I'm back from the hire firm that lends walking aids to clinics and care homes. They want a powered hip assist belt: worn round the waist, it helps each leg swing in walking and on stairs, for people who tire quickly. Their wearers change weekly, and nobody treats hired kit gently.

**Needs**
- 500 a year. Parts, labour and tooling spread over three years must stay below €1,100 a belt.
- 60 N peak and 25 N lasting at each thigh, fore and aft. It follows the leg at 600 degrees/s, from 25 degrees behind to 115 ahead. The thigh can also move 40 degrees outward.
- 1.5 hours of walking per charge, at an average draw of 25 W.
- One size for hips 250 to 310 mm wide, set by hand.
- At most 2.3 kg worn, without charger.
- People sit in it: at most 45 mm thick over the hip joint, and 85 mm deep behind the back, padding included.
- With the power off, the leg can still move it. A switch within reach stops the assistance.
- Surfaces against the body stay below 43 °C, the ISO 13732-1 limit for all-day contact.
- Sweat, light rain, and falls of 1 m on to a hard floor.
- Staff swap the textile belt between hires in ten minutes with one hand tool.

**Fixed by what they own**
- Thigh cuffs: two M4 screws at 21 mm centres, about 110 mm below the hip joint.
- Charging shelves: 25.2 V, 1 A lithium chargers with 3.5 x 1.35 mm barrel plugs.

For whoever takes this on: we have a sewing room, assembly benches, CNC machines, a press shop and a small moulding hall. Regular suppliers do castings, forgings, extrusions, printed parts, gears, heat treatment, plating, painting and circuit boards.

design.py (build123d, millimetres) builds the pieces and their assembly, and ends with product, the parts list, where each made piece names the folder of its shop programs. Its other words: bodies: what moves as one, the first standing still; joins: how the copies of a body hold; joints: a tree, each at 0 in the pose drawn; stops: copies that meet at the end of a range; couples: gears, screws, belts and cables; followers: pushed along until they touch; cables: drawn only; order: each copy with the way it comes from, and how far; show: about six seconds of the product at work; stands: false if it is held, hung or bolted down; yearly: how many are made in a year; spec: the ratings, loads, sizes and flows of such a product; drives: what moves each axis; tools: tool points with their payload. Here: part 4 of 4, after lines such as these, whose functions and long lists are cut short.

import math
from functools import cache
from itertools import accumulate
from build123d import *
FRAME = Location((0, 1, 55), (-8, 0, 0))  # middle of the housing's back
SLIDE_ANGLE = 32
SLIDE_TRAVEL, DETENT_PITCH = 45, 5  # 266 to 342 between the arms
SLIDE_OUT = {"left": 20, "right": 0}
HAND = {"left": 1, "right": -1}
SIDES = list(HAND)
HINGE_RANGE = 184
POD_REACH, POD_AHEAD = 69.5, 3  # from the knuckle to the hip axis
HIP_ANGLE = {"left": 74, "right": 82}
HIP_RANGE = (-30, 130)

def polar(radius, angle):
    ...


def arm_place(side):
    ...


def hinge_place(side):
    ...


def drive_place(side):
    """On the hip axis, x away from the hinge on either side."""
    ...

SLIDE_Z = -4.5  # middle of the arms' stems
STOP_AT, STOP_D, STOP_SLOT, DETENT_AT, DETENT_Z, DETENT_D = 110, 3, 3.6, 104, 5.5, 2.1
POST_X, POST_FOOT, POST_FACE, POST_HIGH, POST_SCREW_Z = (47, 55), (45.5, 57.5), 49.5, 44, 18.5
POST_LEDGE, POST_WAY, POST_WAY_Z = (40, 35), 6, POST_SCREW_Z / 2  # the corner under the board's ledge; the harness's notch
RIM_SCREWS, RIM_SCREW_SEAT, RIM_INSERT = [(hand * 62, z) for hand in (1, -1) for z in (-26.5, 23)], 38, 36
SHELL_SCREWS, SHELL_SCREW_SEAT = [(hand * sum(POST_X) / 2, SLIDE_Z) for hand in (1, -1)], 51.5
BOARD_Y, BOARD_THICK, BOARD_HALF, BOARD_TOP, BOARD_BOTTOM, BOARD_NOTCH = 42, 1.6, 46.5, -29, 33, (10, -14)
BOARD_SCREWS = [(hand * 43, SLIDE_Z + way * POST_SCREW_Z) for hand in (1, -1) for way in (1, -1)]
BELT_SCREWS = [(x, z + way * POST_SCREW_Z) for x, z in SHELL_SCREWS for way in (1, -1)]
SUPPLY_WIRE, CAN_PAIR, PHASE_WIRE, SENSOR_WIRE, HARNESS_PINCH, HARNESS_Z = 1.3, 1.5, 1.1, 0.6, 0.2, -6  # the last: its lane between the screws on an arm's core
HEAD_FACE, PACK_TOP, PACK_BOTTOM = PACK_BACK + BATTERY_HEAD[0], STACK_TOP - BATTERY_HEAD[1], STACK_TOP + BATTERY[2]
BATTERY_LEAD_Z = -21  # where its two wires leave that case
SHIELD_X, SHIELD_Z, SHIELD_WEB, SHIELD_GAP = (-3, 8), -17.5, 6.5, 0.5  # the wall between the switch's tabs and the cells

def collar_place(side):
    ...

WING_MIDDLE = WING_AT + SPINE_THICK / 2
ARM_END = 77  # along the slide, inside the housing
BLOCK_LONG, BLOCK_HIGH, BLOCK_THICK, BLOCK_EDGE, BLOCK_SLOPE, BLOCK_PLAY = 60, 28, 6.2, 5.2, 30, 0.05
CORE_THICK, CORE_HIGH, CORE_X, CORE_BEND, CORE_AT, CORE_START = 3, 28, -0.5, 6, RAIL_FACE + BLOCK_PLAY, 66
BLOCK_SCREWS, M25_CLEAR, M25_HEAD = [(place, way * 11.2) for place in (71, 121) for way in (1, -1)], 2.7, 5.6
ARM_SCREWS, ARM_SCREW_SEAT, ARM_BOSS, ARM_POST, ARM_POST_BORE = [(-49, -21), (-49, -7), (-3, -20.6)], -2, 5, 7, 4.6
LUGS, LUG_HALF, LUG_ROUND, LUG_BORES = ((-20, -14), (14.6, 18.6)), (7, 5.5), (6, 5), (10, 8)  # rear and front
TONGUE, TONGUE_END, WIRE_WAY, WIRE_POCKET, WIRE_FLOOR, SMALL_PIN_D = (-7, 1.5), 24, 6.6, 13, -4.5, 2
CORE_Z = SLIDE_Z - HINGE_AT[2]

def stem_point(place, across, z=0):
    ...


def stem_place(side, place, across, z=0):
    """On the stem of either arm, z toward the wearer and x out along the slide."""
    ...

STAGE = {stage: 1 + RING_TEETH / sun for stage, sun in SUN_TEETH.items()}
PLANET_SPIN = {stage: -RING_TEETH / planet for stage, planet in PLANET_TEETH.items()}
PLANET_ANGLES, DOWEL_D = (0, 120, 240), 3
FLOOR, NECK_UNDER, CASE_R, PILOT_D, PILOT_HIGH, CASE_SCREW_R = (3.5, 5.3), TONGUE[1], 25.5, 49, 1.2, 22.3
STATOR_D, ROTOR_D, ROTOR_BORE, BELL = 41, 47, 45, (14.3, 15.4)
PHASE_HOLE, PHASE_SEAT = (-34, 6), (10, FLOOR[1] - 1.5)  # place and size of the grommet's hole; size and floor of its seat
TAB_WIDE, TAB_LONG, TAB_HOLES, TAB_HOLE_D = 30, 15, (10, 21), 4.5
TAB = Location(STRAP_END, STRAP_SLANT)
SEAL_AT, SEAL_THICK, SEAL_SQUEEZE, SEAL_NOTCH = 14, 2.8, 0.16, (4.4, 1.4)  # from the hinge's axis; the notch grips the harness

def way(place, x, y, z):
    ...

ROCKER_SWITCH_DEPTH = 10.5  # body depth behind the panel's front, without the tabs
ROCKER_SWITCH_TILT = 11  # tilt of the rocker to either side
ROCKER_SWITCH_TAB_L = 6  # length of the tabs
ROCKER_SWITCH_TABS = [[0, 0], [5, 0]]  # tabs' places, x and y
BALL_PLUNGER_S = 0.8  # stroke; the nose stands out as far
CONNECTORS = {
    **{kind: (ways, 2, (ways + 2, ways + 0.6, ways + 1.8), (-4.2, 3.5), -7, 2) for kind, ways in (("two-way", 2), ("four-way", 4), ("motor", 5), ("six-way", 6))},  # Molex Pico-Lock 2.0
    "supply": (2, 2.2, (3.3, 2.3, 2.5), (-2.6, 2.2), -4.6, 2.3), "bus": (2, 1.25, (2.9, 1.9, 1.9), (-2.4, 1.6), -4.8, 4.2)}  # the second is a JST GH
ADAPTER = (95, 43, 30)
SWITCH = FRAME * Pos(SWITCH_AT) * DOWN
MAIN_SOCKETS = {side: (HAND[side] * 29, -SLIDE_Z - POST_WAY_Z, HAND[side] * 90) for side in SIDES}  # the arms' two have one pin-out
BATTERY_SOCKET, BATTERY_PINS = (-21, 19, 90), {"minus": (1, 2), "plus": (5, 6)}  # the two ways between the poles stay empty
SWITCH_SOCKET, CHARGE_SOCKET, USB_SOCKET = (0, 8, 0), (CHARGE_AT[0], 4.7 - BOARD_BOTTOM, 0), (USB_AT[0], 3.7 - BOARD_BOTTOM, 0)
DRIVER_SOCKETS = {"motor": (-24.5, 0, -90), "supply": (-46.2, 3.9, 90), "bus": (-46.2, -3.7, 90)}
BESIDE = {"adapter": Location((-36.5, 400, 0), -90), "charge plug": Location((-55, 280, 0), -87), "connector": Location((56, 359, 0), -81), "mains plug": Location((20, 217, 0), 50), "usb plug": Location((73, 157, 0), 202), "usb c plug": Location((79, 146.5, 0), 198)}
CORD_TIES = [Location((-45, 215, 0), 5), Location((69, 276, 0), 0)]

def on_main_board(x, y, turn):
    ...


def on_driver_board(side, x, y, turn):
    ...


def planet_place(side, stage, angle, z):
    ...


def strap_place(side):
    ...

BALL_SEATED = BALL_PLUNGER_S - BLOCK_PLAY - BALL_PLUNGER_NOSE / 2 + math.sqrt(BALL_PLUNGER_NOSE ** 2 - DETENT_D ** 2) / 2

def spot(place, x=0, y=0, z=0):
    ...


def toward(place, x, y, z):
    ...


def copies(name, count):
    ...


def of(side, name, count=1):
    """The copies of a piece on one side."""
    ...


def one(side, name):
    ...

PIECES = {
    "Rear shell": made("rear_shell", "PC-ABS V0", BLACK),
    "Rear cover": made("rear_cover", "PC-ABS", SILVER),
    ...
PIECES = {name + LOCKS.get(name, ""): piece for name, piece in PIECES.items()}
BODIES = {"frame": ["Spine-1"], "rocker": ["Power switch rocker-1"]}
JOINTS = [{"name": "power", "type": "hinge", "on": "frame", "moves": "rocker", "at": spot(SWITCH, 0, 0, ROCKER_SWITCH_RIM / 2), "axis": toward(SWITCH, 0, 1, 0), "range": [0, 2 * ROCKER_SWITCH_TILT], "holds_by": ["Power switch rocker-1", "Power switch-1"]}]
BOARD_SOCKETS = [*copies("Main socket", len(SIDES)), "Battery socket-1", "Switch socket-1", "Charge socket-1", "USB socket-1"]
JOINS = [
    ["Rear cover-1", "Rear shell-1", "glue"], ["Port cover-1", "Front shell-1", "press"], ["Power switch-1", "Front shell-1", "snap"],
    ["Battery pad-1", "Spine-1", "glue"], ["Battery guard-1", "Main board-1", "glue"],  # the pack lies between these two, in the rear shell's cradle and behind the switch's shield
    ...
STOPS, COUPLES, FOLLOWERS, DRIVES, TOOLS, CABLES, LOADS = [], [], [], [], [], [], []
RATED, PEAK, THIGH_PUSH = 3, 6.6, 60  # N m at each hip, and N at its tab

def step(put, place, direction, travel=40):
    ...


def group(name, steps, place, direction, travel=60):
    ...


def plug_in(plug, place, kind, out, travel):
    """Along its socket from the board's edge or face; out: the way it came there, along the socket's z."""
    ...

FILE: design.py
def mechanism(side):
    """Bodies, joints, gearing and joins of one side."""
    hand, drive, hinge = HAND[side], drive_place(side), hinge_place(side)
    parts = lambda *names: [copy for name in names for copy in of(side, *(name if isinstance(name, tuple) else (name,)))]
    arm, pod, strap, rotor, carrier, ball = (f"{side} {name}" for name in ("arm", "pod", "strap", "rotor", "carrier", "plunger ball"))
    BODIES[arm] = parts("arm core", "arm inner shell", "arm outer shell", "arm cover", ("Arm screw", 3), "Hip pad", "Hook tape", "Slide block", ("Block screw", 4), "Stop screw", "Ball plunger", "yoke", ("Yoke screw", 2), ("Yoke pin", 2), "Rear hinge bush", "Front hinge bush", "Wave washer")
    BODIES[ball] = parts("Plunger ball")
    BODIES[pod] = parts("Knuckle", "Hinge pin", "Hinge plate", ("Plate screw", 4), "Neck seal", "pod chassis", ("Chassis screw", 2), ("Chassis pin", 2), "Grommet", ("Rotor bearing outer ring", 2), "Motor stator",
                        "Thrust shim", "Ring gear", "Output bearing outer ring", "Bearing retainer", "Bearing cover", "Hip stop pin", ("Gear screw", 4), ("Gear pin", 2),
                        "pod shell", "pod lid", ("Ring inlay", 2), ("Pod insert", 3), ("Standoff", 3), ("Lid screw", 3), "Driver board", *[f"{kind.title()} {half}" for kind in DRIVER_SOCKETS for half in ("socket", "plug")])
    BODIES[strap] = parts("Output carrier", ("Second planet pin", 3), "Output bearing inner ring", "Output spacer", "Strap blade", "Strap sleeve", "Strap face", "Clamp disc", ("Clamp screw", 3), "Hip encoder magnet")
    BODIES[carrier] = parts("First carrier", ("First planet pin", 3), "Second sun", "Sun bush")
    BODIES[rotor] = parts("Rotor shaft", ("Rotor bearing inner ring", 2), "Preload washer", "Rotor bell", "Motor rotor", "Encoder magnet")
    width, fold, hip, axis = f"{side} width", f"{side} fold", f"{side} hip", toward(drive, 0, 0, hand)
    stem, reach = stem_place(side, DETENT_AT, CORE_AT, DETENT_Z), [-SLIDE_OUT[side], SLIDE_TRAVEL - SLIDE_OUT[side]]
    JOINTS.extend([
        {"name": width, "type": "slide", "on": "frame", "moves": arm, "at": spot(stem_place(side, CORE_START + BLOCK_LONG / 2, WING_MIDDLE)), "axis": toward(stem, 1, 0, 0), "range": reach, "holds_by": [one(side, "Plunger ball"), "Spine-1"]},
        {"name": f"{side} detent", "type": "slide", "on": arm, "moves": ball, "at": spot(stem), "axis": toward(stem, 0, 0, 1), "range": [0, round(BALL_PLUNGER_S - BALL_SEATED, 3)]},
        {"name": fold, "type": "hinge", "on": arm, "moves": pod, "at": spot(hinge), "axis": toward(hinge, 0, -hand, 0), "range": [0, HINGE_RANGE], "holds_by": "hand"},  # when worn it follows the thigh
        {"name": hip, "type": "hinge", "on": pod, "moves": strap, "at": spot(drive), "axis": axis, "range": [end - HIP_ANGLE[side] for end in HIP_RANGE]},
        {"name": carrier, "type": "hinge", "on": pod, "moves": carrier, "at": spot(drive), "axis": axis},
        {"name": rotor, "type": "hinge", "on": pod, "moves": rotor, "at": spot(drive), "axis": axis}])
    STOPS.extend([{"joint": width, "at": end, "between": [one(side, "Stop screw"), "Spine-1"]} for end in reach])
    STOPS.extend([{"joint": fold, "at": end, "between": [one(side, name), one(side, "yoke")]} for end, name in ((0, "Knuckle"), (HINGE_RANGE, "Hinge plate"))])
    FOLLOWERS.append({"joint": f"{side} detent", "between": [one(side, "Plunger ball"), "Spine-1"], "toward": -1})
    for stage, rides_on, turns_with, sun_joint, sun in (("Second", strap, hip, carrier, "Second sun"), ("First", carrier, carrier, rotor, "Rotor shaft")):
        planets = of(side, f"{stage} planet", 3)
        for k, (copy, bush, angle) in enumerate(zip(planets, of(side, f"{stage} planet bush", 3), PLANET_ANGLES)):
            name = f"{side} {stage.lower()} planet {k + 1}"
            BODIES[name] = [copy, bush]
            JOINS.append([bush, copy, "press"])
            JOINTS.append({"name": name, "type": "hinge", "on": rides_on, "moves": name, "at": spot(planet_place(side, stage, angle, 0)), "axis": axis})
            COUPLES.append({"follows": name, "drive": turns_with, "ratio": PLANET_SPIN[stage], "between": [copy, one(side, "Ring gear")], "planet": True})
        COUPLES.append({"follows": sun_joint, "drive": turns_with, "ratio": STAGE[stage], "between": [one(side, sun), planets[0]], "planet": True})
    # Through 40 to 1 at 73 %, these take 0.10 N m (4.2 W in the winding) and 0.23 N m of the motor, at up to 4000 rpm
    # The controller limits the current to the peak, and turns the assist down as the winding warms or the case nears 43 C
    DRIVES.append({"joint": hip, "by": parts("Motor stator", "Motor rotor"), "rated": RATED, "peak": PEAK, "speed": 600, "brake": False})
    tab = spot(strap_place(side) * TAB, TAB_HOLES[0])
    TOOLS.append({"on": one(side, "Strap blade"), "at": tab, "payload_kg": 2.5})
    LOADS.append({"on": one(side, "Strap blade"), "newtons": THIGH_PUSH, "way": toward(strap_place(side), 0, -1, 0), "at": tab})  # the pelvis takes it out through the belt plate, and through the hook tapes, their loop panels and the stiffened belt
    # Spring pins are drawn as they sit, at the size of their holes; the hinge bushes' H7 seats are drawn at their nominal size
    for first, second, how in (
            ("collar", "Rear shell-1", "glue"), ("arm cover", "arm outer shell", "glue"), ("Hip pad", "arm inner shell", "glue"), ("Hook tape", "Hip pad", "glue"),
            ("Hinge pin", "Knuckle", "press"), ("Neck seal", "Knuckle", "press"), ("Rear hinge bush", "yoke", "press"), ("Front hinge bush", "yoke", "press"), ("Sun bush", "Second sun", "press"), ("Hip encoder magnet", "Clamp disc", "glue"),
            (("Rotor bearing outer ring", 2), "pod chassis", "glue"), (("Rotor bearing inner ring", 2), "Rotor shaft", "glue"), ("Motor stator", "pod chassis", "glue"), ("Motor rotor", "Rotor bell", "glue"),
            ("Rotor bell", "Rotor shaft", "press"), ("Encoder magnet", "Rotor shaft", "glue"), (("First planet pin", 3), "First carrier", "press"), ("Second sun", "First carrier", "glue"),
            (("Second planet pin", 3), "Output carrier", "press"), ("Output bearing inner ring", "Output carrier", "glue"), ("Output bearing outer ring", "Bearing cover", "press"), ("Strap sleeve", "Strap blade", "overmould"), ("Strap face", "Strap sleeve", "overmould"),
            (("Yoke pin", 2), "yoke", "press"), (("Yoke pin", 2), "arm core", "press"), (("Chassis pin", 2), "Knuckle", "press"), (("Chassis pin", 2), "pod chassis", "press"),
            (("Gear pin", 2), "Ring gear", "press"), (("Gear pin", 2), "pod chassis", "press"), (("Gear pin", 2), "Bearing cover", "press"), ("Hip stop pin", "Bearing cover", "press"), ("Grommet", "pod chassis", "snap"),
            (("Pod insert", 3), "pod shell", "press"), *[(f"{kind.title()} socket", "Driver board", "solder") for kind in DRIVER_SOCKETS], ("loop panel", "Belt shell-1", "sew"), ("Elbow tab", "loop panel", "sew"), ("webbing", "Belt shell-1", "sew"), ("Webbing keeper", "webbing", "sew")):
        JOINS.extend([copy, second if second.endswith("-1") else one(side, second), how] for copy in parts(first))
    JOINS.extend([inlay, one(side, half), "glue"] for inlay, half in zip(of(side, "Ring inlay", 2), ("pod shell", "pod lid")))


def arm_steps(side):
    """One arm with its pod, built up on the spine."""
    hand, drive, hinge, arm, stem = HAND[side], drive_place(side), hinge_place(side), arm_place(side), stem_place(side, 0, 0)
    up, down = (0, 0, 1), (0, 0, -1)
    at = lambda name, count=1: of(side, name, count)
    bearings = list(zip(at("Rotor bearing outer ring", 2), at("Rotor bearing inner ring", 2)))
    plugs = [plug_in(one(side, f"{kind.title()} plug"), on_driver_board(side, *spot), kind, -1, 40) for kind, spot in DRIVER_SOCKETS.items()]

    def bushed(stage):
        pairs = zip(at(f"{stage} planet", 3), at(f"{stage} planet bush", 3))
        return [move for k, (planet, bush) in enumerate(pairs) for move in group(f"{side} {stage.lower()} planet {k + 1}", [{"put": [planet]}, step([bush], drive, up)], drive, up, 40)]

    gearing = [
        {"put": at("pod chassis")}, step(at("Grommet"), drive, up), step(list(bearings[0]), drive, up), step(list(bearings[1]), drive, down), step(at("Rotor shaft"), drive, down),
        step(at("Thrust shim"), drive, down), step(at("Ring gear"), drive, down),
        *group(f"{side} first stage", [{"put": at("Second sun")}, step(at("Sun bush"), drive, down),
                                        *group(f"{side} first carrier", [{"put": at("First carrier")}, step(at("First planet pin", 3), drive, up)], drive, up), *bushed("First")], drive, down),
        *group(f"{side} second stage", [{"put": at("Bearing cover")}, step(at("Hip stop pin"), drive, down), step(at("Output bearing outer ring") + at("Output bearing inner ring"), drive, up),
                                         step(at("Bearing retainer"), drive, up), *group(f"{side} output carrier", [{"put": at("Output carrier")}, step(at("Second planet pin", 3), drive, up)], drive, up), *bushed("Second")], drive, down),
        step(at("Gear pin", 2), drive, up), step(at("Gear screw", 4), drive, up), step(at("Motor stator"), drive, up), step(at("Preload washer"), drive, up),
        *group(f"{side} rotor", [{"put": at("Rotor bell")}, step(at("Motor rotor"), drive, down)], drive, up),
        step(at("Encoder magnet"), drive, down), step(at("Output spacer"), drive, down),
        *group(f"{side} strap", [{"put": at("Strap blade")}, *[{"put": at(shot), "in_place": "poured"} for shot in ("Strap sleeve", "Strap face")]], drive, down),  # both are moulded over the blade
        step(at("Clamp disc"), drive, down), step(at("Clamp screw", 3), drive, down), step(at("Hip encoder magnet"), drive, down)]
    bushes = [{"put": at(name), "path": [[round(v, 3) for v in way(hinge, *move)] for move in ((0, inward, 0), (0, 0, 40))]} for name, inward in (("Rear hinge bush", 8), ("Front hinge bush", -8))]
    return [
        *group(f"{side} core", [{"put": at("arm core")}, step(at("Slide block"), stem, down), step(at("Block screw", 4), stem, up)], stem, (1, 0, 0), 100),
        step(at("Stop screw"), stem, up, 30), step(at("Ball plunger") + at("Plunger ball"), stem, up, 30),
        *group(f"{side} hinge", [{"put": at("yoke")}, *bushes, step(at("Knuckle"), hinge, up), step(at("Wave washer"), hinge, up), step(at("Hinge pin"), hinge, (0, -1, 0), 70)], arm, (hand, 0, 0)),
        step(at("Yoke pin", 2), arm, (-hand, 0, 0)), step(at("Yoke screw", 2), arm, (-hand, 0, 0)),
        *group(f"{side} arm skin", [{"put": at("arm outer shell")}, step(at("arm cover"), arm, (hand, 0, 0), 120)], arm, (hand, 0, 0), 130),
        step(at("arm inner shell"), arm, (-hand, 0, 0), 120), step(at("Arm screw", 3), arm, (-hand, 0, 0), 100), step(at("Hip pad"), arm, (-hand, 0, 0), 100), step(at("Hook tape"), arm, (-hand, 0, 0), 100),
        step(at("Neck seal"), hinge, (hand, 0, 0)), *group(f"{side} drive", gearing, drive, up), step(at("Chassis pin", 2), drive, up), step(at("Chassis screw", 2), drive, up),
        *group(f"{side} pod shell", [{"put": at("pod shell")}, step(at("Pod insert", 3), drive, down), step(at("Ring inlay", 2)[:1], drive, up)], drive, up),
        step(at("Standoff", 3), drive, down, 60),
        *group(f"{side} driver", [{"put": at("Driver board")}, step([one(side, f"{kind.title()} socket") for kind in DRIVER_SOCKETS], drive, up)], drive, down), *plugs,
        *group(f"{side} pod lid", [{"put": at("pod lid")}, step(at("Ring inlay", 2)[1:], drive, down)], drive, down),
        step(at("Lid screw", 3), drive, down), step(at("Hinge plate"), drive, up), step(at("Plate screw", 4), drive, up)]


def lead(d, finish, *points):
    return {"d": d, "finish": finish, "through": list(points)}


def via(body, place, point, direction=None):
    return [body, spot(place, *point)] + ([toward(place, *direction)] if direction else [])


def at_plug(body, place, kind, pin):
    """Where a wire enters a plug; pin: counted from 1, and a half for a pair."""
    ways, pitch, _, _, tail, high = CONNECTORS[kind]
    return via(body, place, (pitch * (pin - (ways + 1) / 2), tail, high / 2 + 0.1), (0, 1, 0))


def harness(side):
    """From the main board to one pod. Its small plugs go through the hinge pin one after the other, so it is fitted and changed as a finished lead."""
    hand, arm, pod = HAND[side], f"{side} arm", f"{side} pod"
    on_core, way_z = CORE_AT + CORE_THICK + CAN_PAIR, SLIDE_Z + POST_WAY_Z
    in_frame = lambda point, ahead, face=(0, 1, 0): ("frame", FRAME, point, ahead, face)
    on_stem = lambda place, z, rise=0: (arm, arm_place(side), stem_point(place, on_core, z), (*polar(1, SLIDE_ANGLE), rise), polar(1, SLIDE_ANGLE + 90))
    # Both harnesses have one length, enough for the widest setting: what the slide doesn't take up lies in a loop at the arm's root
    if SLIDE_OUT[side]:
        bow = [in_frame((63, 45.5, 10.5), (0.4, 0, 1)), in_frame((70.5, 45.5, 18.5), (1, 0, 0)), in_frame((77, 46, 11), (0, 0, -1)), in_frame((77, 46, -3), (0.1, 0, -1)), on_stem(ARM_END + 2, HARNESS_Z)]
    else:
        bow = [in_frame((66, 49, 4.5), (1, 0.3, -0.1)), in_frame((74, 51, -5), (0, 0, -1)), in_frame((66.5, 48.5, -15.5), (-1, -0.4, -0.1), (0, 0, 1)), in_frame((60, 41.5, -14.5), (0, -1, 0.2), (1, 0, 0)),
               in_frame((66, 36.5, -12), (1, 0.2, 0.2)), on_stem(ARM_END + 13, HARNESS_Z)]
    # Body, frame, place, heading and the way that the ribbon's face looks. The wires lie loose from the pinch rib to the knuckle, untwisted when the pod hangs.
    stations = [
        in_frame((POST_LEDGE[0] + 4, 45.5, way_z), (1, 0, 0)), in_frame((POST_X[1] + 1, 45.5, way_z), (1, 0, 0)), *bow, on_stem(BLOCK_SCREWS[-1][0] + 3, HARNESS_Z), on_stem(153, -1, 0.15),
        (arm, arm_place(side), (CORE_X - SUPPLY_WIRE / 2, ARM_SCREWS[0][0], CORE_Z), (0, 1, 0), (-1, 0, 0)), (arm, arm_place(side), (-3.8, -36, -5.5), (0.1, 0.8, 1.2), (-1, 0, 0)),
        (arm, hinge_place(side), (0, LUGS[0][0] - 1, 0), (0, 1, 0), (-1, 0, 0)), (pod, hinge_place(side), (0, -5.5, -0.3), (0, 1, 0), (-1, 0, 0)),
        (pod, hinge_place(side), (5.5, 0, -0.8), (1, 0, -0.1), (0, 1, 0)), *[(pod, hinge_place(side), (x, 0, WIRE_FLOOR + CAN_PAIR / 2), (1, 0, 0), (0, 0, -1)) for x in (SEAL_AT, TONGUE_END)],
        (pod, hinge_place(side), (32.2, POD_AHEAD, -9), (0, 0.1, -1), (-1, 0, 0))]
    flip = lambda v: (hand * v.X, v.Y, v.Z)
    for lane, d, finish, pin, kind, end_pin in ((1, SUPPLY_WIRE, "red rubber", 1, "supply", 2), (0, SUPPLY_WIRE, "black rubber", 2, "supply", 1), (-1, CAN_PAIR, "green rubber", 3.5, "bus", 1.5)):
        run = [via(body, place, flip(Vector(point) + Vector(ahead).cross(Vector(face)).normalized() * hand * lane * CAN_PAIR), flip(Vector(ahead))) for body, place, point, ahead, face in stations]
        body, start, into = at_plug("frame", on_main_board(*MAIN_SOCKETS[side]), "four-way", pin)
        CABLES.append(lead(d, finish, [body, start, [-v for v in into]], *run, at_plug(pod, on_driver_board(side, *DRIVER_SOCKETS[kind]), kind, end_pin)))


def motor_leads(side):
    """Three phases between the thermistor's two wires; they are bonded to the chassis where they pass under the rotor."""
    pod, drive, hole = f"{side} pod", drive_place(side), PHASE_HOLE[0]
    for pin, finish in enumerate(("white rubber", "red rubber", "yellow rubber", "blue rubber", "white rubber"), 1):
        lane, d, bunched = 3 - pin, SENSOR_WIRE if pin in (1, 5) else PHASE_WIRE, 0.45 * (-1) ** pin
        CABLES.append(lead(d, finish,
            *[via(pod, drive, (x, 1.2 * lane, FLOOR[1] + 0.6), (-1, 0, 0)) for x in (2 - STATOR_D / 2, -1 - ROTOR_D / 2)], via(pod, drive, (hole + 3.6, lane, FLOOR[1] + 4.2 - bunched), (-1, 0, 0)),
            *[via(pod, drive, (hole + bunched, 0.7 * lane, z), (0, 0, -1)) for z in (FLOOR[1] + 0.7, NECK_UNDER)],
            via(pod, drive, (hole - 1.2, 1.8 * lane, -11), (0, 0, -1)), at_plug(pod, on_driver_board(side, *DRIVER_SOCKETS["motor"]), "motor", pin)))


for side in SIDES:
    mechanism(side)
    harness(side)
    motor_leads(side)

# Supply rails, none of them shown:
#   pack, 22.2 V (25.2 V full), 8 A fuse: battery lead to the main board's only six-way socket; charged at 1 A through the charge socket and a diode
#   motor rail, 22.2 V, 6 A peak: from the pack through the main board's MOSFET, which the rocker switch turns on; it is the stop. Each arm has a 4 A fuse of its own.
#   logic, 3.3 V, 0.5 A: a step-down converter behind that MOSFET, and one on each driver board
# Each hip motor: its driver board's three-phase bridge (8 A peak), three phase wires, and two wires from the winding's thermistor to the controller, which derates it
# Each hip's encoders, on its driver board: the chip under the rotor shaft's magnet commutates; two Hall sensors under the output's ring magnet give the hip's angle from switch-on
# Each driver board: two 22 AWG supply wires and a twisted CAN pair, all fine-stranded, through arm, hinge pin and knuckle; their woven sleeve in the hinge isn't drawn
# There is no brake and no fan. The battery lead takes two pins a pole, drawn as one wire each
for k, pole, colour in ((-1, "plus", "red rubber"), (1, "minus", "black rubber")):
    lane = BATTERY_LEAD_Z + 1.6 * k
    CABLES.append(lead(1.6, colour, via("frame", FRAME, (-11, HEAD_FACE, lane), (1, 0.3, 0)), via("frame", FRAME, (-6.8, BOARD_Y - 1.5, lane), (0, 1, 0)),
                       via("frame", FRAME, (-BOARD_NOTCH[0], BOARD_Y + BOARD_THICK + 1.5, lane + 1.6 * (k + 1)), (-1, 0.2, 0.2 * (k + 1))),  # over the notch's edge
                       at_plug("frame", on_main_board(*BATTERY_SOCKET), "six-way", sum(BATTERY_PINS[pole]) / 2)))
for k, (x, _) in enumerate(ROCKER_SWITCH_TABS):  # each goes round its own end of the shield
    out, beside = 2 * k - 1, SHIELD_X[k] + 1.5 * (2 * k - 1)
    CABLES.append(lead(1, "red rubber", via("frame", SWITCH, (x, -1, -ROCKER_SWITCH_DEPTH - ROCKER_SWITCH_TAB_L + 2.4), (0, -1, 0)), via("frame", FRAME, (x + out, 47, -21), (0.6 * out, 1, 0)),
                       via("frame", FRAME, (beside, 50, SHIELD_Z), (0, 0, 1)), via("frame", FRAME, (8.5 * out, 50, 12), (0, 0, 1)), via("frame", FRAME, (4.7 * out, 49, 17), (-out, -0.2, 0)), via("frame", FRAME, (out, 47.5, 11), (0, -0.2, -1)),
                       at_plug("frame", on_main_board(*SWITCH_SOCKET), "two-way", 1 + k)))

FLOOR_PLAN = Location()
CHARGE_LEAD = [(-22, 274, 11), (-28, 247, 6), (-40, 214, 7), (-50, 190, 2), (-56, 177, 2), (-59, 190, 2), (-52, 214, 2), (-69, 242, 2), (-77, 264, 2), (-69, 275, 2), (-67, 250, 6), (-46, 214, 11), (-28, 192, 2), (-24, 173, 2), (-36, 161, 2), (-45, 180, 6), (-40, 214, 2), (-34, 254, 2), (-40, 277, 2), (-36, 262, 7), (-44, 220, 6), (-41, 196, 6), (-35, 186, 7), (-34, 200, 10), (-46, 220, 15)]
MAINS_CORD = [(70, 276, 13), (76, 231, 12), (80, 196, 7), (74, 198, 3), (68, 222, 3), (61, 273, 3), (44, 314, 3), (44, 340, 3), (58, 350, 19), (72, 349, 3), (82, 329, 4), (72, 284, 8), (74, 233, 7), (65, 210, 3), (49, 221, 3), (54, 246, 3), (76, 285, 3), (101, 315, 3), (105, 339, 3), (91, 343, 3), (80, 306, 9), (62, 268, 9)]
USB_LEAD = [(30, 128, 5), (-2, 116, 2), (-20, 121, 2), (-14, 131, 2), (18, 126, 2), (48, 119, 2), (68, 124, 2), (62, 132, 2), (40, 128, 8), (11, 126, 5), (14, 132, 2), (38, 139, 2)]
for d, start, points, end in ((3.4, via("frame", BESIDE["adapter"], (ADAPTER[0] + 16, 11, ADAPTER[2] / 2), (1, 0, 0)), CHARGE_LEAD, via("frame", BESIDE["charge plug"], (43, 0, 5), (-1, 0, 0))),
                              (4.6, via("frame", BESIDE["connector"], (42, 0, 8), (1, 0, 0)), MAINS_CORD, via("frame", BESIDE["mains plug"], (38, 0, 8), (-1, 0, 0))),
                              (3.2, via("frame", BESIDE["usb c plug"], (29, 0, 3.75), (1, 0, 0)), USB_LEAD, via("frame", BESIDE["usb plug"], (22, 0, 7.5), (-1, 0, 0)))):
    around = [start[1], *points, end[1]]
    CABLES.append(lead(d, "black rubber", start, *[via("frame", FLOOR_PLAN, point, tuple(Vector(after) - Vector(before))) for before, point, after in zip(around, points, around[2:])], end))

FORE, AFT = (0, 1, 0), (0, -1, 0)
CORD_ENDS = ["Mains adapter-1", "Charge plug-1", "Appliance connector-1", "Mains plug-1", "USB plug-1", "USB-C plug-1"]

ORDER = [
    {"put": ["Spine-1"]}, *arm_steps("left"), *arm_steps("right"),
    step(copies("Spine post", 2), FRAME, (0, 0, 1), 70), *[step(of(side, "Post screw", 2), stem_place(side, 0, 0), (0, 0, -1)) for side in SIDES],
    step(["Battery pad-1"], FRAME, FORE, 200), step(["Battery-1"], FRAME, FORE, 200),
    *group("controller", [{"put": ["Main board-1"]}, step(BOARD_SOCKETS, FRAME, FORE), step(["Battery guard-1"], FRAME, AFT)], FRAME, FORE, 200),
    step(copies("Board screw", len(BOARD_SCREWS)), FRAME, FORE, 200),
    # The sockets face the open front. The switch's lead is long enough to be plugged in with the front shell held off.
    *[plug_in(plug, on_main_board(*spot), "four-way", 1, 200) for plug, spot in zip(copies("Main plug", len(SIDES)), MAIN_SOCKETS.values())], plug_in("Switch plug-1", on_main_board(*SWITCH_SOCKET), "two-way", 1, 200),
    plug_in("Battery plug-1", on_main_board(*BATTERY_SOCKET), "six-way", 1, 200),
    *group("front", [{"put": ["Front shell-1"]}, step(["Power switch-1", "Power switch rocker-1"], FRAME, (0, 0, -1))], FRAME, FORE, 200),
    step(copies("Shell screw", len(SHELL_SCREWS)), FRAME, FORE, 200),
    *group("rear", [{"put": ["Rear shell-1"]}, step(copies("Case insert", len(RIM_SCREWS)), FRAME, FORE, 70), step(["Rear cover-1"], FRAME, AFT, 80),
                    *[step(of(side, "collar"), collar_place(side), (0, 0, 1)) for side in SIDES]], FRAME, AFT, 90),
    step(copies("Rim screw", len(RIM_SCREWS)), FRAME, FORE, 200), step(["Port cover-1"], FRAME, (0, 0, 1)), step(copies("Belt spacer", len(BELT_SCREWS)), FRAME, FORE, 200),
    *group("belt", [
        {"put": ["Belt shell-1"]}, step(["Belt stiffener-1"], FRAME, (0, 0, 1), 100), step(["Belt foam-1"], FRAME, (0, 0, 1), 100), step(["Belt mesh-1"], FRAME, (0, 0, 1), 100), {"put": ["Belt binding-1"], "in_place": "wound"},  # folded over the edge as it is sewn
        *[step(of(side, "loop panel"), FRAME, (HAND[side], 0, 0)) for side in SIDES], step(copies("Belt loop", 2) + copies("Elbow tab", 2), FRAME, (0, 0, -1), 80), {"put": copies("Wing seam", 2), "in_place": "threaded"}, step(["Buckle socket-1", "Buckle plug-1"], FLOOR_PLAN, (0, 0, 1)),
        {"put": ["Left webbing-1", "Right webbing-1"], "in_place": "threaded"}, {"put": copies("Webbing keeper", 2), "in_place": "threaded"}], FRAME, FORE, 220),
    step(["Belt plate-1"], FRAME, FORE, 220), step(copies("Belt screw", len(BELT_SCREWS)), FRAME, FORE, 220), step(["Lumbar foam-1"], FRAME, FORE, 220),
    *group("lumbar cover", [{"put": ["Lumbar cover-1"]}, step(["Lumbar piping-1"], FRAME, FORE)], FRAME, FORE, 220),
    *[step([copy], FLOOR_PLAN, (0, 0, 1)) for copy in CORD_ENDS], {"put": copies("Cord tie", len(CORD_TIES)), "in_place": "tied"},
]


def stride(left, right):
    """Hip angles from standing, as the joints count them."""
    return {"left hip": left - HIP_ANGLE["left"], "right hip": right - HIP_ANGLE["right"]}


product = {
    "name": "Hip assist exoskeleton belt",
    "yearly": 500,
    "pieces": PIECES,
    "bodies": BODIES,
    "joins": JOINS,
    "joints": JOINTS,
    "stops": STOPS,
    "couples": COUPLES,
    "followers": FOLLOWERS,
    "drives": DRIVES,
    "tools": TOOLS,
    "cables": CABLES,
    "order": ORDER,
    "stands": False,
    "show": [
        {"move": {"power": 2 * ROCKER_SWITCH_TILT, "left fold": 80, "right fold": 80, **stride(0, 0)}, "seconds": 1.5},
        {"move": {"right width": SLIDE_TRAVEL - SLIDE_OUT["right"]}, "seconds": 0.6},
        *[{"move": stride(*angles), "seconds": 0.6} for angles in ((45, -25), (-25, 45), (45, -25), (-25, 45))],
        {"move": stride(110, 110), "seconds": 1},
        {"move": {"left fold": 0, "right fold": 0, "right width": 0, "left hip": 0, "right hip": 0}, "seconds": 1.2},
    ],
    "spec": {"grams": 2200, "volts": 22.2, "watts": 25, "run_hours": 1.5, "loads": LOADS},
}
